The planetarium's exhibit team needs a six-wheeled Mars rover model that drives on a dusty red floor behind glass. Visitors type forward, back and turn commands, which reach it after an artificial delay. Its camera pictures arrive at once over the hall's own wireless link, which the rover carries with it. Nobody can step in during opening hours, so it must run all day, keep its six wheels on the ground over loose stones, and turn round where it stands.

Staff lift it out through a hatch to charge it, wipe its lenses by hand and lean on it without thinking. One control, reachable from above, must cut all drives. Dust must stay out of everything that turns. Any drive or camera must come off without cutting a wire.

Our exhibit workshop, a small light-metal shop, builds it and its spare. There is no hard tooling for a run this short, and one fitter assembles it with hand tools and a small press.

| Need | Target or limit |
|---|---|
| Volume | 2 a year |
| Size, wheels straight | at most 600 wide, 500 long, 420 mm high |
| Turn about its own centre | within a clear circle of 700 mm |
| Mass | at most 7 kg |
| Stones, under any one wheel | 30 mm high |
| Speed | at least 80 mm/s |
| Running time | 8 h a charge, driving a quarter of the time, at a mean of 16 W |
| Battery | 14.4 V nominal, to suit our charger |
| Far view | from at least 300 mm above the floor |
| Near view | centred within 200 mm of the front wheels |
| Hand on either end of the deck | 100 N down, no damage |
| Hand on the upper camera | 10 N |

**Design reasoning**

## What the floor and the hands ask

At the 7 kg limit the rover weighs 69 N, or about 11.5 N a wheel. The hand on the deck is worse. With 100 N on the front end, 150 mm ahead of the middle, each front wheel carries (69 × 84 + 100 × 234) / 246 / 2 = 59 N. That load sizes the legs.

## Six wheels on uneven ground

| Choice | Taken | Alternative | Why it loses |
|---|---|---|---|
| Suspension | rocker and bogie each side, no springs | rigid frame | a 30 mm stone under a middle wheel lifts other wheels clear |
| Turning | four steered corners | skid steering | four wheels scrub 162 mm from the middle axle: 4 × 11.8 N × 0.8 × 0.162 m = 6.1 N m, and the floor is ploughed |
| Levelling the body | cross bar over the deck, two links | bevel gears between the rocker axles | gears fill the middle of the body and add backlash |
| Wheel drive | motor inside each wheel | motors in the body, with shafts or chains | the drive to a rear wheel would have to cross two hinges and a steering axis |

The axles stand 162 mm apart. The bogie pivots 84 mm behind the middle axle and 78 mm ahead of the rear one. With the weight central, the front, middle and rear wheels then carry 11.8, 10.9 and 11.8 N.

A 30 mm stone under a middle wheel turns the bogie about 14° against its rocker. The stops allow 25° up and 30° down; beyond 25° the middle tread would near the front strut at full lock. The rockers stop at ±20°.

For a turn on the spot the corners stand at atan(162/200) = 39°. The outer rims then sweep a circle of 623 mm.

## A wheel with its motor inside

The wheel is a barrel, 106 mm at the crown, 98 mm at the rims and 90 mm wide. A 25 mm gearmotor lies in a cup inside it. Lifting a wheel over a 30 mm edge takes 11.8 N × 47.7 mm = 0.56 N m; the motor gives 0.5 rated and 0.9 at peak. At 100°/s the rover makes 92 mm/s.

The gearbox's own bearing carries the wheel. That saves an axle, but makes the gearmotor a wear part, so it has its own plug.

## Steering heads

The tread's middle lies only 5 mm outboard of the steering axis. Even with line contact over the full 90 mm and a friction of 0.8, turning a standing wheel takes 11.8 N × 0.8 × 22.8 mm = 0.22 N m. The servo is rated at 0.6 and stalls at 1.5. At stall the weak link is the set screw on the shaft's flat, whose grip is to be tested.

A separate 8 mm shaft in two sealed 688 bearings keeps side loads off the servo. At peak drive the floor pushes with 0.9 / 0.053 = 17 N. The lower bearing sees 17 × 140.5 / 12 + 17 = 216 N, against a static rating of about 590 N.

## Legs and body

All eight arm tubes are 15 × 1.5 mm and slope at 23°. Under 59 N the rocker's front tube sees 40 MPa in bending and 10 MPa in torsion at its socket, about a quarter of yield. Spring pins set the leg angles and pinch screws take up the play.

Each rocker axle runs in a flange bearing on the side wall and a 6800 bearing in a block under the deck. Two bulkheads carry that block out to the deck's folded edges, because 1.5 mm sheet lying flat would sag.

The cross bar must be steel. A link pulls with 15 N m / 2 / 27.5 mm = 273 N, which puts 273 × 112 / 98 = 311 MPa into the 10 mm bar. 6061 yields at about 275.

The same pull bends the ball studs. The 3.4 mm necks of M4 joints would see 273 × 6.5 / 3.86 = 460 MPa, about first yield. The joints are therefore M5, whose 4.5 mm necks see 273 × 6.5 / 8.95 = 198 MPa. Each has a rubber sealing cap. With a rocker at its stop the bar swings 4.5°, which moves a neck 4.5 × tan 4.5° = 0.35 mm sideways in its cap, and the lip follows.

Both links together pull the bar's spindle with 546 N. In 688 bearings below the deck's top the upper one would see 546 × 29.5 / 12 = 1,340 N, over twice its static rating. The spindle therefore turns in two sealed 608 bearings, 16 mm apart, in a housing that stands 4 mm above the deck. The upper one sees 546 × 30.5 / 16 = 1,041 N, against a static rating of about 1,370 N.

## Power, pictures and leads

Standing takes 8.5 W and driving 30 W more, so the mean is 16 W and a day takes 128 Wh. Four cells in series and three in parallel give 14.4 V and 151 Wh. The pack lies low, on the floor plate.

One bought camera sits on the mast, tilted down 13°; another on the nose is tilted 50°. A bought router and single-board computer handle pictures and delay. The red button on the mast opens the relay that feeds motors and servos.

Five leads a side leave through 16 mm holes that pass every plug. They loop beside the rocker pivot, follow the tubes, and hang in a loop at each steered corner.

## Making two

| Pieces | Material | Process and what it asks |
|---|---|---|
| Shell, end plates, floor, bulkheads, strap, nose bracket | 5052-H32, 1.5 mm | laser, all but the floor bent on a brake; 3.8 mm holes for M3 where bend scatter adds up |
| Mast plates, hub plates | 5052-H32, 3 and 1.5 mm | laser |
| Suspension tubes, wheel brackets, angles | 6063-T6 | sawn, drilled, slotted, coped or mitred, some TIG welded |
| Hubs, axle block, cleats, sleeves, servo mounts | 6061-T6 | milled; sleeves bored after welding |
| Steering housings, motor carriers, couplings, wheel hubs | 6061-T6 | turned; bearing bores finished after welding |
| Axles, pins, steering shafts, spindle, bar | 42CrMo4 | turned; rocker axles ground |
| Wheels, electronics box, lid | PETG | printed |
| Treads | silicone | cast on the drum in a printed mould |
| Controller board | FR4 | board house |

Gearmotors, servos, bearings, ball joints, cameras, router, computer and battery are bought.

## Putting it together, and taking it apart

Brackets and housings are welded first and their bores finished. At each steering head one bearing is pressed on the shaft by its inner ring. The shaft then goes into the other while an anvil backs that inner ring through the 13 mm shoulder bore, so no press force crosses the balls.

The axle block, cleats and cross-bar pivot go into the shell and the box on its deck, then end plates and mast. Each side slides in as one unit; its flange bearing is screwed down only once the axle has centred it. The links, boards and leads follow, then the floor with its battery, and the nose camera comes last. For service the floor lowers 100 mm before anything is unplugged.

## Against the brief

| Target | Result | Verdict |
|---|---|---|
| Size | 516 × 430 × 378 mm, of 600 × 500 × 420 allowed | met |
| Clear circle | 623 of 700 mm | met |
| Mass | 5.56 kg estimated; 6.0 would still pass | to be tested |
| 30 mm stones | 38 mm under the motor carriers; 14° of bogie travel used | geometry met, climbing to be tested |
| Speed | 92 mm/s, at least 80 asked | met |
| 8 h at 16 W, 14.4 V | 128 of 151 Wh | to be tested |
| Far view | lens 348 mm up, at least 300 asked | met |
| Near view | centred about 104 mm ahead of the wheels, at most 200 allowed | met |
| 10 N on the upper camera | 40 MPa in the mast feet; slender mast rails | to be tested |
| Dust | sealed steering, bogie and cross-bar bearings, caps on the ball joints, felt at the motor shafts; the rocker bearings have yet to be specified as sealed | to be tested |
| One control cuts all drives | mast button opens the relay for motors and servos | to be tested |
| Drives and cameras off without cutting a wire | each has a socket of its own | met |
| 100 N on the deck | see below | missed |

The 100 N fails at the rear, where anything above 54 × 84 / 66 = 69 N lifts the front wheels.

The gearboxes' own bearings, which carry up to 59 N a wheel with the hand at the front, are to be tested. The bogie pivots fall short: with the hand at the rear each carries 84.5 N, which puts 84.5 × 85.4 / 12 = 601 N on its outer bearing, above the static rating of about 590 N. The two bearings of each pivot must stand further apart than the 12 mm drawn.

The glass is no help once staff have the rover in their hands. Before either rover is built, the bogie pivots must move further back, with flatter tubes from there to the middle wheels. Leg loads, bogie travel and climbing then have to be worked out again. The model doesn't have this change yet: it still shows the bogie pivots and sloping tubes as described above.

The motor shaft bears driving loads only. A 60 N sideways knock on a rim would put 60 × 49 / 6.3 = 467 MPa into its full 4 mm, and more at its flat. At a corner, low on the rim, it would also put 60 × 148 / 12 = 740 N on the lower steering bearing, above its static rating. Staff must lift the rover by the body's middle, with its wheels clear of the hatch, and try a knocked wheel for wobble before it drives again. Such care can't be counted on, so the weakness stays open: before release the wheels need axles in bearings of their own, and the steering bearings a wider span.

design.py (build123d, millimetres) builds the pieces and their assembly, and ends with product, the parts list, where each made piece names the folder of its shop programs. Its other words: bodies: what moves as one, the first standing still; joins: how the copies of a body hold; joints: a tree, each at 0 in the pose drawn; stops: copies that meet at the end of a range; loops: pins that close a linkage; rolls: how it runs on the floor; cables: drawn only; order: each copy with the way it comes from, and how far; show: about six seconds of the product at work; along: threaded on before the wire is fixed; yearly: how many are made in a year; spec: the ratings, loads, sizes and flows of such a product; drives: what moves each axis. Part 1 of 3:

FILE: design.py
"""A six-wheeled rocker-bogie exhibit rover. X points forward, Y left, Z up."""
from collections import defaultdict
from functools import cache
from math import atan2, cos, degrees, radians, sin, sqrt, tan

from build123d import *


# ---- Skeleton
CORNER_X, TRACK_Y = 162, 200  # steering axes from the middle axle and from the centre line
MIDDLE_Y = 208
ROCKER_Y, BOGIE_Y, BOGIE_X = 131, 152, -84
ARM_ANGLE = 23  # all eight suspension tubes slope alike
CROSS_Z = 149  # cross tubes of the corner legs
ROCKER_APEX_Z = CROSS_Z + CORNER_X * tan(radians(ARM_ANGLE))
BOGIE_Z = ROCKER_APEX_Z + BOGIE_X * tan(radians(ARM_ANGLE))
MIDDLE_CROSS_Z = BOGIE_Z + BOGIE_X * tan(radians(ARM_ANGLE))
PIVOT_Z = 224.5
ROCKER_SWING, STEER_SWING = 20, 88  # the controller limits the steering, stops limit the rockers
BOGIE_RISE, BOGIE_DROP = 25, 30  # of the middle wheel, which on its upper stop stays clear of the front strut at full lock
STEERED = {"front right": 8, "front left": -3, "rear right": -35, "rear left": 60}

# ---- Wheel and drive; heights run outward along the axle from the steering axis
WHEEL_D, RIM_D, WHEEL_IN, WHEEL_OUT, TREAD_T, DRUM_WALL = 106, 98, -40, 50, 1, 2
SPOKES, SPOKE_W, SPOKE_KNEE_R, RIB_W, RIB_BLEND_R, WEB_IN, WEB_OUT = 7, 6, 40, 15, 14, 3, 9
AXLE_Z = WHEEL_D / 2
HUB_D, HUB_SPIGOT_D, HUB_CIRCLE, HUB_SCREWS, HUB_PLATE_T = 22, 8, 16, 6, 1.5
FELT_D, FELT_T, FELT_SQUEEZED = 10, 1, 0.8
MOTOR_D, MOTOR_FACE, MOTOR_BOSS_D, MOTOR_SHAFT_D, MOTOR_SHAFT_FLAT, MOTOR_HOLES = 25, -6.5, 7, 4, 1.5, 17  # 25GA gearmotor face
MOTOR_L, MOTOR_SHAFT_L, MOTOR_LEAD_D = 53, 12, 4
HUB_PILOT_D, HUB_RELIEF_D = 3, 4.5  # before and behind the broached D bore
CARRIER_D, CARRIER_BORE, CARRIER_END, CARRIER_BEVEL = 30, 25.5, -4, 9
HUB_IN = CARRIER_END + FELT_SQUEEZED

# ---- Wheel bracket; Y runs inward from the steering axis
SECTION_W, SECTION_H, SECTION_WALL = 25, 15, 1.5
BRACKET_OUT, BRACKET_IN, BRACKET_TOP, STRUT_FOOT = -17, 60, 132, 62
SLOT_W, SLOT_L, SLOT_ROW = 6, 17, 5.5
ARM_SIDE_SLOTS, ARM_TOP_SLOTS, STRUT_FACE_SLOTS, STRUT_SIDE_SLOTS = (-5, 17, 39), (23, 44), (104, 82), (103, 79)

# ---- Steering head
HOUSING_D, HOUSING_Z0, HOUSING_Z1, HOUSING_SEAT = 34, 133, 170, 14
HOUSING_RECESS_D, HOUSING_ROOM_D, HOUSING_SPIGOT_D, HOUSING_NOTCH, HOUSING_NOTCH_Z = 26, 24, 30, 4, 163.2
DIMPLE_DEPTH, CONE_TIP_R = 1.3, 0.4  # 90 degree seats of the servo mount's ISO 4027 screws
BEARING_BORE, BEARING_D, BEARING_W, SPACER_L, SHOULDER_BORE, COLLAR_D = 8, 16, 5, 7, 13, 10  # 688 bearings
BEARING_SPAN = 2 * BEARING_W + SPACER_L
BEARING_BOND = 0.02  # room for the retaining compound
SEAT_D = BEARING_D + BEARING_BOND
STEER_BEARING_Z, STEER_SHAFT_TOP, FLANGE_D, FLANGE_T, FLANGE_CIRCLE = 138, 167.5, 24, 3, 17
COUPLING_D, COUPLING_Z0, COUPLING_Z1, COUPLING_SCREW_Z, SPLINE_PLATE_T, SPLINE_CIRCLE, SPLINE_D = 22, 158, 168, 165, 4, 14, 5.9
CAP_D, CAP_Z0, CAP_Z1, CAP_SCREW_Z = 38, 163, 179, 166.5
CAP_BORE = HOUSING_SPIGOT_D + 0.1
SERVO_PLATE_W, SERVO_PLATE_Y0, SERVO_PLATE_Y1, SERVO_PLATE_T = 25, -19, 40, 3
SERVO_L, SERVO_W, SERVO_H, SERVO_Y, LUG_T, LUG_L, LUG_HOLES = 40.5, 20, 37, 10, 2.5, 54, (10, 48)  # standard servo face
LUG_TO_CASE, LUG_TO_BOSS, LUG_TO_SPLINE, SERVO_BOSS_D, LUG_RIB, RIB_GROOVE = 7.5, 9.5, 13.5, 13, (1.5, 1.5), (3, 2)  # its output side
SERVO_SEAT_Z = CAP_Z1 + SERVO_PLATE_T
SERVO_Z0, SERVO_SOCKET_Z = SERVO_SEAT_Z - LUG_TO_CASE, SERVO_SEAT_Z + 20
SERVO_Z1 = SERVO_Z0 + SERVO_H

# ---- Suspension
TUBE_D, TUBE_WALL, SOCKET_BORE, SLEEVE_D, SLEEVE_L = 15, 1.5, 15.1, 18, 20
PINCH_X, PINCH_REACH, PINCH_W, SLIT_W = 11.5, 15, 10, 1.5
PINCH_Z0, PINCH_SCREWS = {"Clamp sleeve": 4.5, "Housing sleeve": 7}, {"Clamp sleeve": (8.5, 16), "Housing sleeve": (10.25, 16.75)}
BLIND_SLIT_W, BLIND_SLIT_END = 2, 5  # a sleeve that is welded by its end stays a closed ring there
SLEEVE_PIN_AT = SLEEVE_L / 2  # a spring pin through each sleeve and its tube sets camber, caster, toe and track
FITTING_T, FITTING_HALF, SOCKET_FLOOR, SOCKET_SHOULDER, SOCKET_END, CROSS_PIN_AT, CROSS_PIN_D = 20, 10, 12, 13, 31, 23, 3
TUBE_START = SOCKET_FLOOR + 0.5  # the pin places a tube, clear of its socket's floor
BOGIE_TOP, BOGIE_TOP_HALF, EYE_R = 11, 8, 14
STOP_R, STOP_PIN_D, STOP_HOLE_D, STOP_SLOT_W, STOP_SLOT_DEPTH, STOP_PIN_IN = 11, 3, 2.98, 3.2, 3.5, 6
STUB_D, STUB_FLAT, BOGIE_STUB_L, BOGIE_SCREW_Z = 7.97, 3.5, 15, -2
LEVER_Z, LEVER_T, LEVER_R, LEVER_ROOT, LEVER_HALF = 252, 9, 5.5, 232, 10
AXLE_D, AXLE_END, AXLE_LEAD_IN, ROCKER_STOP_Y, ROCKER_STOP_D, ROCKER_STOP_BORE, ROCKER_STOP_L = 10, 3, 1, 11, 7, 4.2, 13
AXLE_PLAY = 0.02  # the axle slides through both its bearings by hand
AXLE_JOURNAL_D = AXLE_D - AXLE_PLAY
BLOCK_W, BLOCK_L, BLOCK_DROP, BLOCK_BORE, BLOCK_BEARING_D, BLOCK_SCREW_X, BLOCK_SLOT_W = 30, 50, 14, 15, 19, 10, 8  # 6800 bearings
UNIT_HOLES, UNIT_FLANGE_T, COLLAR_SCREW_Z = 45, 5.5, 13.5  # KFL000 flange bearing
BAR_X, BAR_Z, BAR_D, BAR_HALF, BALL_STAND, BALL_D, BALL_SHANK, ROD_L = -97, 259, 10, 111, 9, 8, 22, 75
SPINDLE_HEAD_D, SPINDLE_HEAD_Z0, SPINDLE_HEAD_Z1 = 16, 250, 270
PIVOT_FLANGE_D, PIVOT_FLANGE_T, PIVOT_BODY_D, PIVOT_PILOT_D, PIVOT_CIRCLE, PIVOT_FLOOR = 52, 5, 28, 26, 42, 2
PIVOT_TOP, PIVOT_BEARING_D, PIVOT_BEARING_W, PIVOT_SPACER_L, PIVOT_SHOULDER_BORE = 248, 22, 7, 9, 16  # 608 bearings

# ---- Body
BODY_X, BODY_Y, DECK_Z, KNEE_Z, BELLY_Z, TUCK = 150, 100, 244, 201, 178, 27
SHEET_T, BEND_R = 1.5, 1.5
UNDER_DECK_Z = DECK_Z - SHEET_T
BELLY_Y = BODY_Y - (KNEE_Z - BELLY_Z) * tan(radians(TUCK))
END_FLANGE_L, END_FLANGE_Y, END_SHOULDER_Z, END_NUT_X, END_NUT_Y = 18, 94, 238.5, 140, (-83, -15, 15, 83)
CLEAT_L, CLEAT_Y, CLEAT_TOP, CLEAT_END_HOLE, CLEAT_FOOT_Y, CLEAT_SIDE_Z = 24, 76, 198, (85, 193), 81, 186.5
BULKHEAD_HALF, BULKHEAD_Z, BULKHEAD_END_Z, BULKHEAD_SCREW_Y, BULKHEAD_SCREW_Z, TAB_W, TAB_END_X = 96, 218, 230, 15, 232, 20, 30
CLEAT_X = BODY_X - SHEET_T - CLEAT_L / 2
END_PORT_Z, END_PORT_D, NOSE_SCREW_Y, NOSE_SCREW_Z = 196, 8, 12, 185
END_ROW_Y, END_ROW_Z, END_ROW_D = (-93, 0, 93), 233, 2.5
SENSOR, SENSOR_AT, SENSOR_SCREW_Y, SENSOR_HOLE_D = (14, 34, 10), (135, 56), 12, 10  # under the floor, looking past the nose camera
GROMMET_HOLE_D, GROMMET_BORE, HARNESS_PORT = 16, 12, (-42, 227)  # every plug passes the bare hole; the split grommet goes in after it
DECK_PORTS = [(-47, 22), (-47, 64), (47.5, 23), (112, 0)]
SWITCH_AT, SWITCH_HOLE, SWITCH_SCREW_Y = (98, -80), (11, 13), 10.5
BATTERY, BATTERY_X, STRAP_W, STRAP_FOOT, PAD_T, PAD_SQUEEZED = (70, 132, 35), -60, 30, 16, 6, 4
STRAP_ARM_W, STRAP_TAB_H = 20, 18  # the strap's arms turn down over both ends of the pack
STRAP_SCREW_X = BATTERY[0] / 2 + 11
FUSE, FUSE_AT, SERVICE_PLUG, SERVICE_PLUG_AT, EAR_REACH = (26, 12, 18), (10, -50), (30, 16, 8), (55, -48), 7

# ---- Deck fittings
BOX_L, BOX_W, BOX_H, BOX_R, BOX_WALL, LID_SEAT_Z, BAND_OUT, BAND_H, LID_SEAM = 121, 166, 68, 6, 2.4, 55, 2, 2.5, 0.4
TONGUE_H, TONGUE_IN, LID_PLAY, POST_D, POST_HOLE_DEPTH, BOSS_D, BOSS_H, BOSS_HOLE_DEPTH = 2.6, 0.6, 0.3, 9, 12, 7, 10.4, 9
LID_RECESS_D, LID_GRIP = 6.2, 3
BOX_SIDE_PORT, BOX_REAR_PORT_Z = (41, 14, 8), 31
BOARD, BOARD_Y, BOARD_HOLES = (110, 90, 1.6), -33, [(-50, 40), (50, 40), (-43, -40), (50.5, -28)]
BOARD_CHAMFER, BOARD_NOTCH, BOARD_NOTCH_BEVEL = 9.5, (33, -33.5), 1.5  # room for the lid's posts and for the battery lead
COMPUTER, COMPUTER_X, COMPUTER_Y, COMPUTER_HOLES = (65, 56, 1.4), 4, 48, (58, 49)  # Raspberry Pi 3 A+
COMPUTER_PLUG = (-17.8, 25.8)  # the middle of pins 4, 6, 8 and 10 of its header
ANGLE_LEG, ANGLE_T, ANGLE_HOLE, SIDE_ANGLE, FRONT_ANGLE = 15, 1.5, 8, (66, 48), (105, 80)  # length and hole pitch
ROUTER_FRONT, ROUTER_W, ROUTER_H, ROUTER_T, ROUTER_SCREW = -116, 112, 88, 21, (-125, 35)
MAST_GAP, MAST_T, MAST_SPACER_D = 54, 3, 7
MAST_OUTLINE = [(126, 244), (152, 244), (171, 361), (162, 361), (150, 344), (137, 304)]
MAST_WINDOW = [(135, 263), (149.5, 263), (151.5, 272), (146, 281), (153.5, 291), (162, 341), (153.5, 341), (145, 313), (148.5, 303), (140, 293)]
MAST_FOOT_BOLT, MAST_SPACERS, MAST_TOP_BOLT = (END_NUT_X, 257), [(142, 303), (152.5, 281)], (164.5, 353)
FOOT_LEG, FOOT_T, FOOT_L = 20, 2, 20
CAMERA, CAMERA_SCREW_DROP, CAMERA_BAR, MAST_TILT, NOSE_TILT = (15, 50, 54), 17, 10, 13, 50
CAMERA_SEAM, CAMERA_STEP, CAMERA_JACK = 6, 3, (14, 9.5)
NOSE_BOLT, NOSE_WEB_H, NOSE_EAR_R = (168, 180), 12, 6
BUTTON_AT, PLUG_AT, PLUG_TURN = (135, -28.5, 312), (93, -42), 30
TIE_W, TIE_T, BUNDLE_R, TRUNK_D, BATTERY_LEAD_D = 2.5, 0.8, 4, 10.8, 7
STRUT_TIE_Z, MAST_TIES, MAST_RAIL_W, LEAD_D = 79, {"left": (281, 320), "right": (270,)}, 5, 3
WRAP_D, WRAP_Y, WRAP_RISE, CLIP_X, CLIP_BASE = 8, 91, 7.5, 48, 12

# ---- Shop sizes and stock
BAR_ALLOY, SECTION_ALLOY, SHEET_ALLOY, BRIGHT = "aluminium 6061-T6", "aluminium 6063-T6", "aluminium 5052-H32", "aluminium"
SHAFT_STEEL = "alloy steel 42CrMo4"  # cut as sold, quenched and tempered
PITCH = {3: 0.5, 4: 0.7, 5: 0.8}
CLEAR = {3: 3.4, 4: 4.5, 5: 5.5}
CLINCH_HOLE = {3: 4.2, 5: 6.4}
LEAD_IN, SINK_D, SHORT_THREAD, LONG_THREAD = 0.4, 6.8, 6, 10
UP, DOWN, ON_FLOOR = (0, 0, 1), (0, 0, -1), (Align.CENTER, Align.CENTER, Align.MIN)

# Sockets of the controller board, from its middle
MOTOR_ROW_X, MOTOR_ROW_Y, MOTOR_ROW_PITCH = -41.5, 36, 8.6
MOTOR_ROW = ("front right", "front left", "middle right", "middle left", "rear right", "rear left")
SOCKETS = {f"motor {name}": (MOTOR_ROW_X + k * MOTOR_ROW_PITCH, MOTOR_ROW_Y) for k, name in enumerate(MOTOR_ROW)} | {
    "servo front right": (26, 37), "servo rear right": (26, 29), "servo front left": (38, 37), "servo rear left": (38, 29),
    "range front": (13, 37), "range rear": (13, 29), "computer": (47, 3.5), "stop": (-9.8, -40.5),
    "router": (48, -3), "mast camera": (48, -9.5), "nose camera": (48, -16), "battery": (BOX_SIDE_PORT[0], -28),
}


# ---- Feature helpers
def polar(radius, count, start=0):
    return [(radius * cos(radians(start + 360 * k / count)), radius * sin(radians(start + 360 * k / count))) for k in range(count)]


def grid(length, width, x=0, y=0):
    return [(x + i * length / 2, y + j * width / 2) for i in (-1, 1) for j in (-1, 1)]


def outline(points, plane=Plane.XZ):
    """A closed sketch; on XZ it is the half section of a turned piece."""
    with BuildSketch(plane) as sketch:
        with BuildLine():
            Polyline(*points, close=True)
        make_face()
    return sketch.sketch


def folded(centre_line, plane):
    """The section of a bent sheet."""
    with BuildSketch(plane) as sketch:
        with BuildLine():
            FilletPolyline(*centre_line, radius=BEND_R + SHEET_T / 2)
        trace(line_width=SHEET_T)
    return sketch.sketch


def drill(at, along, d, depth, lead=0):
    """A hole, with a 90 degree lead-in or countersink."""
    with Locations(Plane(at, z_dir=along)):
        Cylinder(d / 2, depth, align=ON_FLOOR, mode=Mode.SUBTRACT)
        if lead:
            Cone(d / 2 + lead, d / 2, lead, align=ON_FLOOR, mode=Mode.SUBTRACT)


def core_depth(d, thread):
    return thread + 3 * PITCH[d]


def tap_blind(at, along, d, thread):
    drill(at, along, d, thread)
    drill(at, along, d - PITCH[d], core_depth(d, thread))


def slots(plane, places, turn, depth):
    with BuildSketch(plane) as sketch:
        with Locations(*places):
            SlotOverall(SLOT_L, SLOT_W, rotation=turn)
    extrude(sketch.sketch, -depth, mode=Mode.SUBTRACT)


def block(x0, x1, y0, y1, z0, z1, mode=Mode.ADD):
    with Locations((x0, y0, z0)):
        Box(x1 - x0, y1 - y0, z1 - z0, align=Align.MIN, mode=mode)


def disc(d, z0, z1, mode=Mode.ADD):
    with Locations((0, 0, z0)):
        Cylinder(d / 2, z1 - z0, align=ON_FLOOR, mode=mode)


def rounded(length, width, radius, z, x=0, y=0):
    with BuildSketch(Plane.XY.offset(z)) as sketch:
        with Locations((x, y)):
            RectangleRounded(length, width, radius)
    return sketch.sketch


def pear(radius, reach, far_radius):
    """Two circles on the X axis and their tangents."""
    lean = (radius - far_radius) / reach
    upper = [(x + r * lean, r * sqrt(1 - lean ** 2)) for x, r in sorted(((reach, far_radius), (0, radius)), reverse=True)]
    with BuildSketch() as sketch:
        Circle(radius)
        with Locations((reach, 0)):
            Circle(far_radius)
        Polygon(*upper, *[(x, -y) for x, y in reversed(upper)], align=None)
    return sketch.sketch


# ---- Wheel and drive
HUB_HOLES = polar(HUB_CIRCLE / 2, HUB_SCREWS, 30)
HUB_OUT = WEB_OUT + HUB_PLATE_T
MOTOR_SCREWS = polar(MOTOR_HOLES / 2, 2)
MOTOR_TIP = MOTOR_FACE + MOTOR_SHAFT_L
HUB_SEAT_END = MOTOR_TIP + 0.5
TREAD_MIDDLE = (WHEEL_IN + WHEEL_OUT) / 2


def barrel(outer, inner):
    """The half section of a barrel's wall between two depths under the tread's surface."""
    with BuildSketch(Plane.XZ) as section:
        with BuildLine():
            for depth in (outer, inner):
                ThreePointArc((RIM_D / 2 - depth, WHEEL_IN), (WHEEL_D / 2 - depth, TREAD_MIDDLE), (RIM_D / 2 - depth, WHEEL_OUT))
            for z in (WHEEL_IN, WHEEL_OUT):
                Line((RIM_D / 2 - outer, z), (RIM_D / 2 - inner, z))
        make_face()
    return section.sketch


@cache
def make_tread():
    with BuildPart() as tread:
        revolve(barrel(0, TREAD_T), Axis.Z)
    return tread.part


def spoke():
    """Each spoke spreads into a rib that blends into the drum and runs out at both rims."""
    rim, crown, root = RIM_D / 2 - TREAD_T - 1, WHEEL_D / 2 - TREAD_T, HUB_D / 2 - 2
    side = [(root, WEB_IN), (SPOKE_KNEE_R, WEB_IN - 4), (rim, WHEEL_IN + 3), (crown, WHEEL_IN + 3), (crown, WHEEL_OUT - 3), (rim, WHEEL_OUT - 3), (SPOKE_KNEE_R, WEB_OUT + 4), (root, WEB_OUT)]
    with BuildPart() as rib:
        with BuildSketch(Plane.XY.offset(WHEEL_IN)):
            Rectangle(crown, SPOKE_W, align=(Align.MIN, Align.CENTER))
            with Locations((SPOKE_KNEE_R, 0)):
                Rectangle(crown - SPOKE_KNEE_R, RIB_W, align=(Align.MIN, Align.CENTER))
            with Locations(*[(SPOKE_KNEE_R, k * (SPOKE_W / 2 + RIB_BLEND_R)) for k in (-1, 1)]):
                Circle(RIB_BLEND_R, mode=Mode.SUBTRACT)
        extrude(amount=WHEEL_OUT - WHEEL_IN)
        extrude(outline(side), WHEEL_D, both=True, mode=Mode.INTERSECT)
        revolve(barrel(TREAD_T + DRUM_WALL / 2, -10), Axis.Z, mode=Mode.SUBTRACT)
    return rib.part


@cache
def make_wheel():
    rib = spoke()
    with BuildPart() as wheel:
        revolve(barrel(TREAD_T, TREAD_T + DRUM_WALL), Axis.Z)
        with PolarLocations(0, SPOKES):
            add(rib)
        disc(HUB_D + 2, WEB_IN, WEB_OUT)
        disc(HUB_D + 2, WHEEL_IN, WEB_IN, Mode.SUBTRACT)
        disc(HUB_D + 2, WEB_OUT, WHEEL_OUT, Mode.SUBTRACT)
        drill((0, 0, WEB_IN), UP, HUB_SPIGOT_D + 0.3, WEB_OUT - WEB_IN, LEAD_IN)
        for x, y in HUB_HOLES:
            drill((x, y, WEB_IN), UP, CLEAR[3] + 0.2, WEB_OUT - WEB_IN)
    return wheel.part


@cache
def make_wheel_hub():
    """The D bore carries the torque; the set screw, across from the flat, takes up its play."""
    with BuildPart() as hub:
        revolve(outline([(0, HUB_IN), (HUB_D / 2, HUB_IN), (HUB_D / 2, WEB_IN), (HUB_SPIGOT_D / 2, WEB_IN),
                         (HUB_SPIGOT_D / 2, HUB_OUT - LEAD_IN), (HUB_SPIGOT_D / 2 - LEAD_IN, HUB_OUT), (0, HUB_OUT)]), Axis.Z)
        with BuildSketch(Plane.XY.offset(HUB_IN)):
            Circle(MOTOR_SHAFT_D / 2)
            with Locations((MOTOR_SHAFT_FLAT, 0)):
                Rectangle(MOTOR_SHAFT_D, MOTOR_SHAFT_D, align=(Align.MIN, Align.CENTER), mode=Mode.SUBTRACT)
        extrude(amount=HUB_OUT - HUB_IN, mode=Mode.SUBTRACT)
        with Locations((0, 0, HUB_IN)):
            Cone(MOTOR_SHAFT_D / 2 + LEAD_IN, 0, MOTOR_SHAFT_D / 2 + LEAD_IN, align=ON_FLOOR, mode=Mode.SUBTRACT)
        drill((0, 0, HUB_OUT), DOWN, HUB_RELIEF_D, HUB_OUT - HUB_SEAT_END)
        for x, y in HUB_HOLES:
            drill((x, y, HUB_IN), UP, 3, WEB_IN - HUB_IN)
        drill((-HUB_D / 2, 0, 0), (1, 0, 0), 3, HUB_D / 2)
    return hub.part


@cache
def make_hub_plate():
    with BuildPart() as plate:
        disc(HUB_D + 1, 0, HUB_PLATE_T)
        drill((0, 0, 0), UP, HUB_SPIGOT_D + 0.3, HUB_PLATE_T)
        for x, y in HUB_HOLES:
            drill((x, y, 0), UP, CLEAR[3], HUB_PLATE_T)
    return plate.part


@cache
def make_felt_washer():
    with BuildPart() as washer:
        disc(FELT_D, 0, FELT_T)
        drill((0, 0, 0), UP, MOTOR_SHAFT_D + 0.2, FELT_T)
    return washer.part


@cache
def make_motor_carrier():
    back = -BRACKET_IN
    with BuildPart() as carrier:
        disc(CARRIER_D, back, CARRIER_END)
        drill((0, 0, back), UP, CARRIER_BORE, MOTOR_FACE - back)
        drill((0, 0, CARRIER_END), DOWN, MOTOR_BOSS_D + 0.1, CARRIER_END - MOTOR_FACE)
        for x, y in MOTOR_SCREWS:
            drill((x, y, CARRIER_END), DOWN, CLEAR[3], CARRIER_END - MOTOR_FACE, (SINK_D - CLEAR[3]) / 2)
        extrude(outline([(0, back), (-CARRIER_D / 2, back + CARRIER_BEVEL), (-CARRIER_D / 2, back)], Plane.YZ), CARRIER_D, both=True, mode=Mode.SUBTRACT)
    return carrier.part


# ---- Wheel bracket: the arm's origin is on its top face, the strut's on the axle's line
FLANGE_HOLES = polar(FLANGE_CIRCLE / 2, 4, 45)
ARM_TOP_PLACES = [(side * SLOT_ROW, y) for side in (-1, 1) for y in ARM_TOP_SLOTS]


def bracket_arm(steered):
    with BuildPart() as arm:
        block(-SECTION_W / 2, SECTION_W / 2, BRACKET_OUT, BRACKET_IN, -SECTION_H, 0)
        block(SECTION_WALL - SECTION_W / 2, SECTION_W / 2 - SECTION_WALL, BRACKET_OUT, BRACKET_IN, SECTION_WALL - SECTION_H, -SECTION_WALL, Mode.SUBTRACT)
        split(bisect_by=Plane((0, BRACKET_IN, 0), z_dir=(0, -1, 1)))
        slots(Plane.YZ.offset(SECTION_W / 2), [(y, -SECTION_H / 2) for y in ARM_SIDE_SLOTS], 0, SECTION_W)
        slots(Plane.XY, ARM_TOP_PLACES, 90, SECTION_WALL)
        if steered:
            drill((0, 0, 0), DOWN, BEARING_BORE, SECTION_WALL)
            for x, y in FLANGE_HOLES:
                drill((x, y, 0), DOWN, CLINCH_HOLE[3], SECTION_WALL)
    return arm.part


@cache
def make_corner_arm():
    return bracket_arm(True)


@cache
def make_middle_arm():
    return bracket_arm(False)


STRUT_TOP, STRUT_END = BRACKET_TOP - AXLE_Z, STRUT_FOOT - AXLE_Z
STRUT_FACE_PLACES = [(side * SLOT_ROW, z - AXLE_Z) for side in (-1, 1) for z in STRUT_FACE_SLOTS]
STRUT_SIDE_PLACES = [(-SECTION_H / 2, z - AXLE_Z) for z in STRUT_SIDE_SLOTS]


@cache
def make_strut():
    with BuildPart() as strut:
        block(-SECTION_W / 2, SECTION_W / 2, -SECTION_H, 0, STRUT_END, STRUT_TOP)
        block(SECTION_WALL - SECTION_W / 2, SECTION_W / 2 - SECTION_WALL, SECTION_WALL - SECTION_H, -SECTION_WALL, STRUT_END, STRUT_TOP, Mode.SUBTRACT)
        split(bisect_by=Plane((0, 0, STRUT_TOP), z_dir=(0, 1, -1)))
        drill((0, 0, 0), (0, -1, 0), CARRIER_D, SECTION_H)
        slots(Plane.XZ.offset(SECTION_H), STRUT_FACE_PLACES, 90, SECTION_H)
        slots(Plane.YZ.offset(SECTION_W / 2), STRUT_SIDE_PLACES, 90, SECTION_W)
    return strut.part


# ---- Steering head: heights are taken from the floor
STEER_BEARING_TOP = STEER_BEARING_Z + BEARING_SPAN
HOUSING_ROOM_Z = STEER_BEARING_TOP + 2
SPLINE_HOLES = polar(SPLINE_CIRCLE / 2, 2, 90)
SERVO_HOLES = grid(*LUG_HOLES, y=SERVO_Y)
SERVO_WINDOW = (SERVO_W + 0.6, SERVO_L + 0.6, 2.2)
PILOT_L, FLAT_L, SERVO_THREAD = 1.4, 7, 4.5


@cache
def make_steering_shaft():
    r, flange_top = BEARING_BORE / 2, BRACKET_TOP + FLANGE_T
    with BuildPart() as shaft:
        revolve(outline([(0, BRACKET_TOP - PILOT_L), (STUB_D / 2 - LEAD_IN, BRACKET_TOP - PILOT_L), (STUB_D / 2, BRACKET_TOP - PILOT_L + LEAD_IN),
                         (STUB_D / 2, BRACKET_TOP), (FLANGE_D / 2, BRACKET_TOP), (FLANGE_D / 2, flange_top), (COLLAR_D / 2, flange_top),
                         (COLLAR_D / 2, STEER_BEARING_Z), (r, STEER_BEARING_Z), (r, STEER_BEARING_TOP), (STUB_D / 2, STEER_BEARING_TOP),
                         (STUB_D / 2, STEER_SHAFT_TOP - LEAD_IN), (STUB_D / 2 - LEAD_IN, STEER_SHAFT_TOP), (0, STEER_SHAFT_TOP)]), Axis.Z)
        block(STUB_FLAT, r, -r, r, STEER_SHAFT_TOP - FLAT_L, STEER_SHAFT_TOP, Mode.SUBTRACT)
        for x, y in FLANGE_HOLES:
            drill((x, y, BRACKET_TOP), UP, CLEAR[3], FLANGE_T)
    return shaft.part


@cache
def make_steering_housing():
    with BuildPart() as housing:
        disc(HOUSING_D, HOUSING_Z0, CAP_Z0)
        disc(HOUSING_SPIGOT_D, CAP_Z0, HOUSING_Z1)
        rims = housing.edges().group_by(Axis.Z)
        chamfer(rims[0] + rims[-1], LEAD_IN)
        drill((0, 0, HOUSING_Z0), UP, HOUSING_RECESS_D, STEER_BEARING_Z - HOUSING_Z0)
        drill((0, 0, STEER_BEARING_Z), UP, SEAT_D, BEARING_SPAN, LEAD_IN)
        drill((0, 0, HOUSING_Z0), UP, SHOULDER_BORE, HOUSING_Z1 - HOUSING_Z0)
        drill((0, 0, HOUSING_Z1), DOWN, HOUSING_ROOM_D, HOUSING_Z1 - HOUSING_ROOM_Z)
        drill((0, HOUSING_SEAT, CROSS_Z), (0, 1, 0), SLEEVE_D + 0.1, 5)  # seat of the housing sleeve
        block(HOUSING_NOTCH, HOUSING_D, -HOUSING_D, HOUSING_D, HOUSING_NOTCH_Z, HOUSING_Z1, Mode.SUBTRACT)  # way to the coupling's screw
        for side in (-1, 1):  # these clock the servo to the sleeve
            with Locations(Plane((0, side * HOUSING_SPIGOT_D / 2, CAP_SCREW_Z), z_dir=(0, -side, 0))):
                Cone(DIMPLE_DEPTH, 0, DIMPLE_DEPTH, align=ON_FLOOR, mode=Mode.SUBTRACT)
    return housing.part


@cache
def make_bearing_spacer():
    with BuildPart() as spacer:
        disc(BEARING_D - 0.2, 0, SPACER_L)
        drill((0, 0, 0), UP, SHOULDER_BORE, SPACER_L)
    return spacer.part


@cache
def make_coupling():
    with BuildPart() as coupling:
        disc(COUPLING_D, COUPLING_Z0, COUPLING_Z1)
        disc(COLLAR_D + 0.5, STEER_BEARING_TOP, COUPLING_Z0)
        drill((0, 0, STEER_BEARING_TOP), UP, BEARING_BORE, COUPLING_Z1 - STEER_BEARING_TOP, LEAD_IN)
        for x, y in SPLINE_HOLES:
            tap_blind((x, y, COUPLING_Z1), DOWN, 3, SHORT_THREAD)
        drill((COUPLING_D / 2, 0, COUPLING_SCREW_Z), (-1, 0, 0), 3, COUPLING_D / 2)
    return coupling.part


@cache
def make_servo_mount():
    with BuildPart() as mount:
        disc(CAP_D, CAP_Z0, CAP_Z1)
        drill((0, 0, CAP_Z0), UP, CAP_BORE, CAP_Z1 - CAP_Z0, LEAD_IN)
        extrude(rounded(SERVO_PLATE_W, SERVO_PLATE_Y1 - SERVO_PLATE_Y0, 3, CAP_Z1, y=(SERVO_PLATE_Y0 + SERVO_PLATE_Y1) / 2), SERVO_PLATE_T)
        extrude(rounded(*SERVO_WINDOW, SERVO_Z0 - 0.5, y=SERVO_Y), 10, mode=Mode.SUBTRACT)
        block(-RIB_GROOVE[0] / 2, RIB_GROOVE[0] / 2, SERVO_PLATE_Y0, SERVO_PLATE_Y1, SERVO_SEAT_Z - RIB_GROOVE[1], SERVO_SEAT_Z, Mode.SUBTRACT)
        for x, y in SERVO_HOLES:
            drill((x, y, SERVO_SEAT_Z), DOWN, 3, SERVO_THREAD)
            drill((x, y, SERVO_SEAT_Z), DOWN, 3 - PITCH[3], core_depth(3, SERVO_THREAD))
        drill((0, -CAP_D / 2, CAP_SCREW_Z), (0, 1, 0), 3, CAP_D)
    return mount.part


# ---- Suspension
PINCH_FILLET = 2.1
PINCH_ROOT = sqrt((SLEEVE_D / 2) ** 2 - (PINCH_W / 2) ** 2)
SLOPE = [(side * cos(radians(ARM_ANGLE)), -sin(radians(ARM_ANGLE))) for side in (1, -1)]  # the two sockets of a hub
TUBE_LENGTH = {name: run / cos(radians(ARM_ANGLE)) - TUBE_START + past for name, run, past in (
    ("Rocker front tube", CORNER_X, SLEEVE_L / 2), ("Rocker rear tube", -BOGIE_X, -TUBE_START),
    ("Bogie front tube", -BOGIE_X, SLEEVE_L / 2), ("Bogie rear tube", CORNER_X + BOGIE_X, SLEEVE_L / 2))}
COPED_LENGTH = {"Front cross tube": TRACK_Y - HOUSING_SEAT - ROCKER_Y, "Rear cross tube": TRACK_Y - HOUSING_SEAT - BOGIE_Y,
                "Middle cross tube": MIDDLE_Y + SLEEVE_L / 2 - BOGIE_Y, "Middle post": MIDDLE_CROSS_Z - BRACKET_TOP}
COPE_EAR = 5.5  # the ears of a coped end stop short of a knife edge
PIVOT_RISE = PIVOT_Z - ROCKER_APEX_Z


@cache
def make_sleeve(name):
    with BuildPart() as sleeve:
        disc(SLEEVE_D, 0, SLEEVE_L)
        block(0, PINCH_REACH, -PINCH_W / 2, PINCH_W / 2, PINCH_Z0[name], SLEEVE_L)
        fillet(sleeve.edges().filter_by(Axis.Z).filter_by_position(Axis.X, PINCH_ROOT - 0.1, PINCH_ROOT + 0.1), PINCH_FILLET)
        for z, inward in ((0, UP), (SLEEVE_L, DOWN)):
            drill((0, 0, z), inward, SOCKET_BORE, SLEEVE_L, LEAD_IN)
        if name == "Housing sleeve":
            with BuildSketch(Plane.YZ):
                with Locations((0, SLEEVE_L)):
                    SlotOverall(2 * (SLEEVE_L - BLIND_SLIT_END), BLIND_SLIT_W, rotation=90)
            extrude(amount=PINCH_REACH, mode=Mode.SUBTRACT)
        else:
            block(0, PINCH_REACH, -SLIT_W / 2, SLIT_W / 2, 0, SLEEVE_L, Mode.SUBTRACT)
        drill((0, -SLEEVE_D / 2, SLEEVE_PIN_AT), (0, 1, 0), CROSS_PIN_D, SLEEVE_D)
        for z in PINCH_SCREWS[name]:
            drill((PINCH_X, 0, z), (0, 1, 0), CLEAR[3], PINCH_W / 2)
            drill((PINCH_X, 0, z), (0, -1, 0), 3, PINCH_W / 2)
    return sleeve.part


def tube_pins(name):
    """Each pin hole's height and its angle from X. A cross tube has two: one serves the left side, one the right."""
    if name in COPED_LENGTH:
        angles = {"Middle post": (), "Middle cross tube": (90 - ARM_ANGLE, 90 + ARM_ANGLE)}.get(name, (-ARM_ANGLE, ARM_ANGLE))
        return [(COPED_LENGTH[name] - SLEEVE_PIN_AT, angle) for angle in angles]
    first, length = CROSS_PIN_AT - TUBE_START, TUBE_LENGTH[name]
    return [(first, 0), (length - first, 0) if name == "Rocker rear tube" else (length - SLEEVE_PIN_AT, 90)]


def tube_holes(name):
    """Where each pin hole enters, and its direction."""
    ways = [(z, cos(radians(angle)), sin(radians(angle))) for z, angle in tube_pins(name)]
    return [((-x * TUBE_D / 2, -y * TUBE_D / 2, z), (x, y, 0)) for z, x, y in ways]


@cache
def make_arm_tube(name):
    with BuildPart() as tube:
        disc(TUBE_D, 0, TUBE_LENGTH[name])
        drill((0, 0, 0), UP, TUBE_D - 2 * TUBE_WALL, TUBE_LENGTH[name])
        for at, along in tube_holes(name):
            drill(at, along, CROSS_PIN_D, TUBE_D)
    return tube.part


@cache
def make_coped_tube(name):
    """It is welded across a clamp sleeve whose axis is X."""
    with BuildPart() as tube:
        disc(TUBE_D, COPE_EAR, COPED_LENGTH[name])
        drill((0, 0, 0), UP, TUBE_D - 2 * TUBE_WALL, COPED_LENGTH[name])
        drill((-TUBE_D, 0, 0), (1, 0, 0), SLEEVE_D, 2 * TUBE_D)
        for at, along in tube_holes(name):
            drill(at, along, CROSS_PIN_D, TUBE_D)
    return tube.part


def fitting_corners(way):
    """The lower and upper edge of the face from which a socket stands out."""
    (dx, dy), side = way, 1 if way[0] > 0 else -1
    return [(SOCKET_SHOULDER * dx - k * side * FITTING_HALF * dy, SOCKET_SHOULDER * dy + k * side * FITTING_HALF * dx) for k in (-1, 1)]


def both_halves(right):
    return right + [(-x, y) for x, y in reversed(right)]


def socket(way):
    along = Vector(*way)
    with Locations(Plane(along * SOCKET_SHOULDER, z_dir=along)):
        Cylinder(SLEEVE_D / 2, SOCKET_END - SOCKET_SHOULDER, align=ON_FLOOR)
    drill(along * SOCKET_END, -along, SOCKET_BORE, SOCKET_END - SOCKET_FLOOR, LEAD_IN)
    drill(along * CROSS_PIN_AT + (0, 0, FITTING_T / 2), DOWN, CROSS_PIN_D, FITTING_T)


HUB_FOOT = fitting_corners(SLOPE[0])[0][1]
BOGIE_HUB_OUTLINE = both_halves([*fitting_corners(SLOPE[0]), (BOGIE_TOP_HALF, BOGIE_TOP)])
ROCKER_HUB_OUTLINE = both_halves([*fitting_corners(SLOPE[0]), (LEVER_HALF, LEVER_ROOT - ROCKER_APEX_Z), (LEVER_R - 0.5, LEVER_Z - ROCKER_APEX_Z + LEVER_R - 2),
                                  (LEVER_R - 2.5, LEVER_Z - ROCKER_APEX_Z + LEVER_R)])
ROCKER_END_OUTLINE = [(SOCKET_SHOULDER, -EYE_R + 3), (SOCKET_SHOULDER, EYE_R - 3), (SOCKET_SHOULDER - 3, EYE_R), (-EYE_R + 6, EYE_R), (-EYE_R + 1, EYE_R - 5),
                      (-EYE_R + 1, 5 - EYE_R), (-EYE_R + 6, -EYE_R), (SOCKET_SHOULDER - 3, -EYE_R)]
STOP_OFFSET = (BOGIE_DROP - BOGIE_RISE) / 2  # the pin stands so far aft of the slot's middle
STOP_HOLES = [(-STOP_R * sin(radians(ARM_ANGLE + STOP_OFFSET)), side * STOP_R * cos(radians(ARM_ANGLE + STOP_OFFSET))) for side in (-1, 1)]
STOP_SLOT_HALF = (BOGIE_DROP + BOGIE_RISE) / 2 - 0.5  # the slot is a little wider than its pin


@cache
def make_rocker_hub():
    """The tubes meet at the origin; Z points away from the body."""
    half = FITTING_T / 2
    with BuildPart() as hub:
        extrude(outline(ROCKER_HUB_OUTLINE, Plane.XY), half, both=True)
        block(-EYE_R, EYE_R, LEVER_ROOT - ROCKER_APEX_Z, 60, LEVER_T - half, half, Mode.SUBTRACT)
        for way in SLOPE:
            socket(way)
        drill((0, PIVOT_RISE, -half), UP, BEARING_BORE, FITTING_T, LEAD_IN)
        drill((0, LEVER_Z - ROCKER_APEX_Z, -half), UP, 5, LEVER_T)
        drill((0, HUB_FOOT, 0), (0, 1, 0), CLEAR[4], -HUB_FOOT - 4)
        drill((0, HUB_FOOT, 0), (0, 1, 0), 4, PIVOT_RISE - HUB_FOOT)
    return hub.part


@cache
def make_bogie_hub():
    half = FITTING_T / 2
    with BuildPart() as hub:
        extrude(outline(BOGIE_HUB_OUTLINE, Plane.XY), half, both=True)
        for way in SLOPE:
            socket(way)
        drill((0, 0, -half), UP, BEARING_BORE, BOGIE_STUB_L + 1.5, LEAD_IN)
        drill((0, BOGIE_TOP, BOGIE_SCREW_Z), (0, -1, 0), 4, BOGIE_TOP)
        with BuildSketch(Plane.XY.offset(-half)):
            SlotArc(Edge.make_circle(STOP_R, start_angle=270 - STOP_SLOT_HALF, end_angle=270 + STOP_SLOT_HALF), STOP_SLOT_W)
        extrude(amount=STOP_SLOT_DEPTH, mode=Mode.SUBTRACT)
    return hub.part


@cache
def make_rocker_end():
    half = FITTING_T / 2
    with BuildPart() as end:
        extrude(outline(ROCKER_END_OUTLINE, Plane.XY), half, both=True)
        socket((1, 0))
        drill((0, 0, -half), UP, SEAT_D, BEARING_SPAN, LEAD_IN)
        drill((0, 0, -half), UP, SHOULDER_BORE, FITTING_T)
        for x, y in STOP_HOLES:  # one hole serves the left side, one the right
            drill((x, y, half), DOWN, STOP_HOLE_D, STOP_PIN_IN + 1)
    return end.part


JOURNAL_L = BEARING_SPAN + 0.1  # the end washer seats on the shaft and leaves the bearings free
BOGIE_COLLAR_L = BOGIE_Y - ROCKER_Y - BEARING_SPAN
BOGIE_PIN_L = JOURNAL_L + BOGIE_COLLAR_L + BOGIE_STUB_L
BOGIE_FLAT = (BOGIE_PIN_L - 11, BOGIE_PIN_L)


@cache
def make_bogie_pin():
    r, collar = BEARING_BORE / 2, JOURNAL_L + BOGIE_COLLAR_L
    with BuildPart() as pin:
        revolve(outline([(0, 0), (r - LEAD_IN, 0), (r, LEAD_IN), (r, JOURNAL_L), (COLLAR_D / 2, JOURNAL_L), (COLLAR_D / 2, collar), (STUB_D / 2, collar),
                         (STUB_D / 2, BOGIE_PIN_L - LEAD_IN), (STUB_D / 2 - LEAD_IN, BOGIE_PIN_L), (0, BOGIE_PIN_L)]), Axis.Z)
        block(-r, r, STUB_FLAT, r, *BOGIE_FLAT, Mode.SUBTRACT)
        tap_blind((0, 0, 0), UP, 5, LONG_THREAD)
    return pin.part


AXLE_SHOULDER, AXLE_TIP = ROCKER_Y - FITTING_T / 2, ROCKER_Y + FITTING_T / 2 - 0.2
AXLE_FLATS, AXLE_FLAT_L = (ROCKER_STOP_Y, ROCKER_Y), 8  # for the stop and for the hub's set screw


@cache
def make_rocker_axle():
    r = AXLE_JOURNAL_D / 2
    with BuildPart() as axle:
        revolve(outline([(0, AXLE_END), (r - AXLE_LEAD_IN, AXLE_END), (r, AXLE_END + AXLE_LEAD_IN), (r, AXLE_SHOULDER), (STUB_D / 2, AXLE_SHOULDER),
                         (STUB_D / 2, AXLE_TIP - LEAD_IN), (STUB_D / 2 - LEAD_IN, AXLE_TIP), (0, AXLE_TIP)]), Axis.Z)
        for z in AXLE_FLATS:
            block(-r, r, -r, -STUB_FLAT, z - AXLE_FLAT_L / 2, z + AXLE_FLAT_L / 2, Mode.SUBTRACT)
        tap_blind((0, 0, AXLE_TIP), DOWN, 5, LONG_THREAD)
        drill((0, -r, ROCKER_STOP_Y), (0, 1, 0), 4, AXLE_D)
    return axle.part


@cache
def make_stop_sleeve():
    with BuildPart() as sleeve:
        disc(ROCKER_STOP_D, 0, ROCKER_STOP_L)
        drill((0, 0, 0), UP, ROCKER_STOP_BORE, ROCKER_STOP_L)
    return sleeve.part


BLOCK_RISE, BLOCK_SEAT_D = UNDER_DECK_Z - PIVOT_Z, BLOCK_BEARING_D + BEARING_BOND
BLOCK_SIDE_HOLES = [(side * BULKHEAD_SCREW_Y, BULKHEAD_SCREW_Z - PIVOT_Z) for side in (-1, 1)]
BLOCK_SLOT_L = 2 * (BLOCK_DROP * tan(radians(ROCKER_SWING)) + ROCKER_STOP_D / 2 / cos(radians(ROCKER_SWING))) + 0.1


@cache
def make_axle_block():
    """It carries the inner ends of both rocker axles; the ends of its slots meet their stop sleeves."""
    with BuildPart() as bearer:
        block(-BLOCK_W / 2, BLOCK_W / 2, -BLOCK_L / 2, BLOCK_L / 2, -BLOCK_DROP, BLOCK_RISE)
        drill((0, -BLOCK_L / 2, 0), (0, 1, 0), BLOCK_BORE, BLOCK_L)
        for side in (-1, 1):
            drill((0, side * BLOCK_L / 2, 0), (0, -side, 0), BLOCK_SEAT_D, BEARING_W, LEAD_IN)
            tap_blind((side * BLOCK_SCREW_X, 0, BLOCK_RISE), DOWN, 4, LONG_THREAD)
            for y, z in BLOCK_SIDE_HOLES:
                tap_blind((side * BLOCK_W / 2, y, z), (-side, 0, 0), 3, SHORT_THREAD)
        with BuildSketch(Plane.XY):
            with Locations((0, -ROCKER_STOP_Y), (0, ROCKER_STOP_Y)):
                SlotOverall(BLOCK_SLOT_L, BLOCK_SLOT_W)
        extrude(amount=-BLOCK_DROP, mode=Mode.SUBTRACT)
    return bearer.part


# ---- Differential
PIVOT_SPAN = 2 * PIVOT_BEARING_W + PIVOT_SPACER_L
PIVOT_SEAT_Z = PIVOT_TOP - PIVOT_SPAN
SPINDLE_FOOT = PIVOT_SEAT_Z - 0.1  # the end washer seats on the spindle and leaves the bearings free
PIVOT_HOLES = polar(PIVOT_CIRCLE / 2, 4, 45)

@cache
def make_pivot_housing():
    with BuildPart() as housing:
        disc(PIVOT_BODY_D, PIVOT_SEAT_Z - PIVOT_FLOOR, UNDER_DECK_Z)
        disc(PIVOT_FLANGE_D, UNDER_DECK_Z - PIVOT_FLANGE_T, UNDER_DECK_Z)
        disc(PIVOT_PILOT_D, UNDER_DECK_Z, PIVOT_TOP)
        drill((0, 0, PIVOT_TOP), DOWN, PIVOT_BEARING_D + BEARING_BOND, PIVOT_SPAN, LEAD_IN)
        drill((0, 0, PIVOT_TOP), DOWN, PIVOT_SHOULDER_BORE, PIVOT_SPAN + PIVOT_FLOOR)
        for x, y in PIVOT_HOLES:
            drill((x, y, UNDER_DECK_Z), DOWN, 3, PIVOT_FLANGE_T)
    return housing.part


@cache
def make_pivot_spacer():
    with BuildPart() as spacer:
        disc(PIVOT_BEARING_D - 0.2, 0, PIVOT_SPACER_L)
        drill((0, 0, 0), UP, PIVOT_SHOULDER_BORE, PIVOT_SPACER_L)
    return spacer.part


@cache
def make_spindle():
    r, head = BEARING_BORE / 2, SPINDLE_HEAD_D / 2
    with BuildPart() as spindle:
        revolve(outline([(0, SPINDLE_FOOT), (r - LEAD_IN, SPINDLE_FOOT), (r, SPINDLE_FOOT + LEAD_IN), (r, PIVOT_TOP), (COLLAR_D / 2, PIVOT_TOP), (COLLAR_D / 2, SPINDLE_HEAD_Z0),
                         (head, SPINDLE_HEAD_Z0), (head, SPINDLE_HEAD_Z1 - LEAD_IN), (head - LEAD_IN, SPINDLE_HEAD_Z1), (0, SPINDLE_HEAD_Z1)]), Axis.Z)
        tap_blind((0, 0, SPINDLE_FOOT), UP, 5, LONG_THREAD)
        drill((0, -head, BAR_Z), (0, 1, 0), BAR_D + 0.1, SPINDLE_HEAD_D)
        drill((0, 0, SPINDLE_HEAD_Z1), DOWN, 4, SPINDLE_HEAD_Z1 - BAR_Z)
    return spindle.part


@cache
def make_differential_bar():
    with BuildPart() as bar:
        disc(BAR_D, -BAR_HALF, BAR_HALF)
        chamfer(bar.edges().filter_by(GeomType.CIRCLE), LEAD_IN)
        for side in (-1, 1):
            tap_blind((0, 0, side * BAR_HALF), (0, 0, -side), 5, LONG_THREAD + 1)
    return bar.part


# ---- Body: the shell, end plates, bulkheads and cleats are drawn at the height where they stand
TUCK_IN = Vector(0, -cos(radians(TUCK)), sin(radians(TUCK)))  # into the left lower flank


def flank_y(z, inset=0):
    return BODY_Y - (KNEE_Z - z) * tan(radians(TUCK)) - inset / cos(radians(TUCK))


def angle_holes(size, far):
    return [(side * size[1] / 2, far / 2 + ANGLE_HOLE) for side in (-1, 1)]


SHELL_KNEE = (BODY_Y - SHEET_T / 2, KNEE_Z + SHEET_T / 2 * tan(radians(TUCK / 2)))
SHELL_EDGE = (BELLY_Y + TUCK_IN.Y * SHEET_T / 2, BELLY_Z + TUCK_IN.Z * SHEET_T / 2)
SHELL_LINE = both_halves([SHELL_EDGE, SHELL_KNEE, (BODY_Y - SHEET_T / 2, DECK_Z - SHEET_T / 2)])
SIDE_ANGLE_SCREWS = [(x, side * y) for side in (-1, 1) for x, y in angle_holes(SIDE_ANGLE, BOX_W)]
FRONT_ANGLE_SCREWS = [(x, y) for y, x in angle_holes(FRONT_ANGLE, BOX_L)]
ANGLE_SCREWS = SIDE_ANGLE_SCREWS + FRONT_ANGLE_SCREWS
END_SCREWS = [(side * END_NUT_X, y) for side in (-1, 1) for y in END_NUT_Y]
SWITCH_SCREWS = [(SWITCH_AT[0], SWITCH_AT[1] + side * SWITCH_SCREW_Y) for side in (-1, 1)]
ROUTER_SCREWS = [(ROUTER_SCREW[0], side * ROUTER_SCREW[1]) for side in (-1, 1)]
PIVOT_SCREWS = [(BAR_X + x, y) for x, y in PIVOT_HOLES]
BLOCK_SCREWS = [(side * BLOCK_SCREW_X, 0) for side in (-1, 1)]
DECK_HOLES = ([(*p, CLEAR[3]) for p in ANGLE_SCREWS + END_SCREWS + SWITCH_SCREWS + ROUTER_SCREWS + PIVOT_SCREWS] + [(*p, CLEAR[4]) for p in BLOCK_SCREWS]
              + [(*p, GROMMET_HOLE_D) for p in DECK_PORTS] + [(BAR_X, 0, PIVOT_PILOT_D + 0.3)])
SIDE_HOLES = [(0, PIVOT_Z, AXLE_D + 3), (-UNIT_HOLES / 2, PIVOT_Z, CLINCH_HOLE[5]), (UNIT_HOLES / 2, PIVOT_Z, CLINCH_HOLE[5]), (*HARNESS_PORT, GROMMET_HOLE_D)]
CLEAT_PLACES = (-CLEAT_X, 0, CLEAT_X)
FLANK_HOLE_D = 3.8  # room for the scatter of two bends
END_OUTLINE = both_halves([(flank_y(BELLY_Z + 0.2, SHEET_T + 0.2), BELLY_Z + 0.2), (BODY_Y - SHEET_T - 0.2, KNEE_Z + 0.5), (BODY_Y - SHEET_T - 0.2, END_SHOULDER_Z), (END_FLANGE_Y, END_SHOULDER_Z)])
END_HOLES = ([(0, END_PORT_Z, END_PORT_D)] + [(y, END_ROW_Z, END_ROW_D) for y in END_ROW_Y]
             + [(side * y, z, FLANK_HOLE_D) for side in (-1, 1) for y, z in (CLEAT_END_HOLE, (NOSE_SCREW_Y, NOSE_SCREW_Z))])
END_LINE = [(-SHEET_T / 2, END_SHOULDER_Z), (-SHEET_T / 2, UNDER_DECK_Z - SHEET_T / 2), (-END_FLANGE_L, UNDER_DECK_Z - SHEET_T / 2)]
BULKHEAD_OUTLINE = both_halves([(BLOCK_L / 2, BULKHEAD_Z), (BULKHEAD_HALF, BULKHEAD_END_Z), (BULKHEAD_HALF, END_SHOULDER_Z)])
TAB_LINE = [((BLOCK_W + SHEET_T) / 2, END_SHOULDER_Z), ((BLOCK_W + SHEET_T) / 2, UNDER_DECK_Z - SHEET_T / 2), (TAB_END_X, UNDER_DECK_Z - SHEET_T / 2)]
TAB_NUTS = [(x, y) for x, y in SIDE_ANGLE_SCREWS if x > 0]
FLOOR_W = 2 * round(BELLY_Y + 1)
FLOOR_SCREWS = [(x, side * CLEAT_FOOT_Y) for x in CLEAT_PLACES for side in (-1, 1)]
STRAP_SCREWS = [(BATTERY_X + side * STRAP_SCREW_X, 0) for side in (-1, 1)]
EAR_SCREWS = [(x, y + size[1] / 2 + EAR_REACH) for size, (x, y) in ((FUSE, FUSE_AT), (SERVICE_PLUG, SERVICE_PLUG_AT))]
SENSOR_PLACES = [(end * SENSOR_AT[0], end * SENSOR_AT[1]) for end in (1, -1)]
SENSOR_SCREWS = [(x, y + side * SENSOR_SCREW_Y) for x, y in SENSOR_PLACES for side in (-1, 1)]
CLEAT_OUTLINE = [(CLEAT_Y, BELLY_Z), (flank_y(BELLY_Z, SHEET_T), BELLY_Z), (flank_y(CLEAT_TOP, SHEET_T), CLEAT_TOP), (CLEAT_Y, CLEAT_TOP)]
FLANK_SCREW = Vector(0, flank_y(CLEAT_SIDE_Z), CLEAT_SIDE_Z)
STRAP_TOP = BATTERY[2] + PAD_SQUEEZED + SHEET_T / 2
STRAP_LINE = both_halves([(BATTERY[0] / 2 + 2 + STRAP_FOOT, SHEET_T / 2), (BATTERY[0] / 2 + 1, SHEET_T / 2), (BATTERY[0] / 2 + 1, STRAP_TOP)])
STRAP_ARM_LINE = both_halves([(BATTERY[1] / 2 + 1.5, STRAP_TOP - STRAP_TAB_H), (BATTERY[1] / 2 + 1.5, STRAP_TOP)])


@cache
def make_shell():
    with BuildPart() as shell:
        extrude(folded(SHELL_LINE, Plane.YZ), BODY_X, both=True)
        for x, y, d in DECK_HOLES:
            drill((x, y, DECK_Z), DOWN, d, SHEET_T)
        with Locations((*SWITCH_AT, DECK_Z)):
            Box(*SWITCH_HOLE, 2 * SHEET_T, mode=Mode.SUBTRACT)
        for x, z, d in SIDE_HOLES:
            drill((x, -BODY_Y, z), (0, 1, 0), d, 2 * BODY_Y)
        for x in CLEAT_PLACES:
            for side in (-1, 1):
                drill((x, side * FLANK_SCREW.Y, FLANK_SCREW.Z), (0, side * TUCK_IN.Y, TUCK_IN.Z), FLANK_HOLE_D, SHEET_T)
    return shell.part


@cache
def make_end_plate():
    with BuildPart() as plate:
        extrude(outline(END_OUTLINE, Plane.YZ), SHEET_T, dir=(-1, 0, 0))
        extrude(folded(END_LINE, Plane.XZ), END_FLANGE_Y, both=True)
        for y, z, d in END_HOLES:
            drill((0, y, z), (-1, 0, 0), d, SHEET_T)
        for y in END_NUT_Y:
            drill((END_NUT_X - BODY_X, y, UNDER_DECK_Z), DOWN, CLINCH_HOLE[3], SHEET_T)
    return plate.part


@cache
def make_bulkhead():
    """Two of them carry the axle block's load out to the deck's folded edges."""
    with BuildPart() as bulkhead:
        extrude(outline(BULKHEAD_OUTLINE, Plane.YZ.offset(BLOCK_W / 2)), SHEET_T, dir=(1, 0, 0))
        for side in (-1, 1):
            extrude(folded(TAB_LINE, Plane.XZ.offset(side * (BULKHEAD_HALF - TAB_W / 2))), TAB_W / 2, both=True)
            drill((BLOCK_W / 2, side * BULKHEAD_SCREW_Y, BULKHEAD_SCREW_Z), (1, 0, 0), FLANK_HOLE_D, SHEET_T)
        for x, y in TAB_NUTS:
            drill((x, y, UNDER_DECK_Z), DOWN, CLINCH_HOLE[3], SHEET_T)
    return bulkhead.part


@cache
def make_floor():
    with BuildPart() as floor:
        extrude(rounded(2 * BODY_X, FLOOR_W, 2, 0), SHEET_T)
        for x, y in FLOOR_SCREWS + STRAP_SCREWS + EAR_SCREWS + SENSOR_SCREWS:
            drill((x, y, 0), UP, FLANK_HOLE_D, SHEET_T)
        for x, y in SENSOR_PLACES:
            drill((x, y, 0), UP, SENSOR_HOLE_D, SHEET_T)
    return floor.part


@cache
def make_cleat():
    with BuildPart() as cleat:
        extrude(outline(CLEAT_OUTLINE, Plane.YZ), CLEAT_L / 2, both=True)
        for side in (-1, 1):
            tap_blind((side * CLEAT_L / 2, *CLEAT_END_HOLE), (-side, 0, 0), 3, SHORT_THREAD)
        tap_blind((0, CLEAT_FOOT_Y, BELLY_Z), UP, 3, SHORT_THREAD)
        tap_blind(FLANK_SCREW + TUCK_IN * SHEET_T, TUCK_IN, 3, SHORT_THREAD)
    return cleat.part


@cache
def make_battery_strap():
    with BuildPart() as strap:
        extrude(folded(STRAP_LINE, Plane.XZ), STRAP_W / 2, both=True)
        extrude(folded(STRAP_ARM_LINE, Plane.YZ), STRAP_ARM_W / 2, both=True)
        for side in (-1, 1):
            drill((side * STRAP_SCREW_X, 0, 0), UP, FLANK_HOLE_D, SHEET_T)
    return strap.part


PAD = (BATTERY[0] - 10, STRAP_W)


@cache
def make_battery_pad():
    with BuildPart() as pad:
        extrude(rounded(*PAD, 2, 0), PAD_T)
    return pad.part


# ---- Electronics box
BOARD_SCREWS = [(x, y + BOARD_Y) for x, y in BOARD_HOLES]
COMPUTER_SCREWS = grid(*COMPUTER_HOLES, COMPUTER_X, COMPUTER_Y)  # its USB socket faces aft and its card forward, with room to draw both
LID_SCREWS = grid(BOX_L - 2 * BOX_R, BOX_W - 2 * BOX_R)
POST_H = LID_SEAT_Z + TONGUE_H
BOARD_OUTLINE = [(BOARD[0] / 2, BOARD[1] / 2), (-BOARD[0] / 2, BOARD[1] / 2), (-BOARD[0] / 2, BOARD_CHAMFER - BOARD[1] / 2), (BOARD_CHAMFER - BOARD[0] / 2, -BOARD[1] / 2),
                 (BOARD_NOTCH[0], -BOARD[1] / 2), (BOARD_NOTCH[0], BOARD_NOTCH[1] - BOARD_NOTCH_BEVEL), (BOARD_NOTCH[0] + BOARD_NOTCH_BEVEL, BOARD_NOTCH[1]), (BOARD[0] / 2, BOARD_NOTCH[1])]


def box_outline(out, z):
    return rounded(BOX_L + 2 * out, BOX_W + 2 * out, BOX_R + out, z)
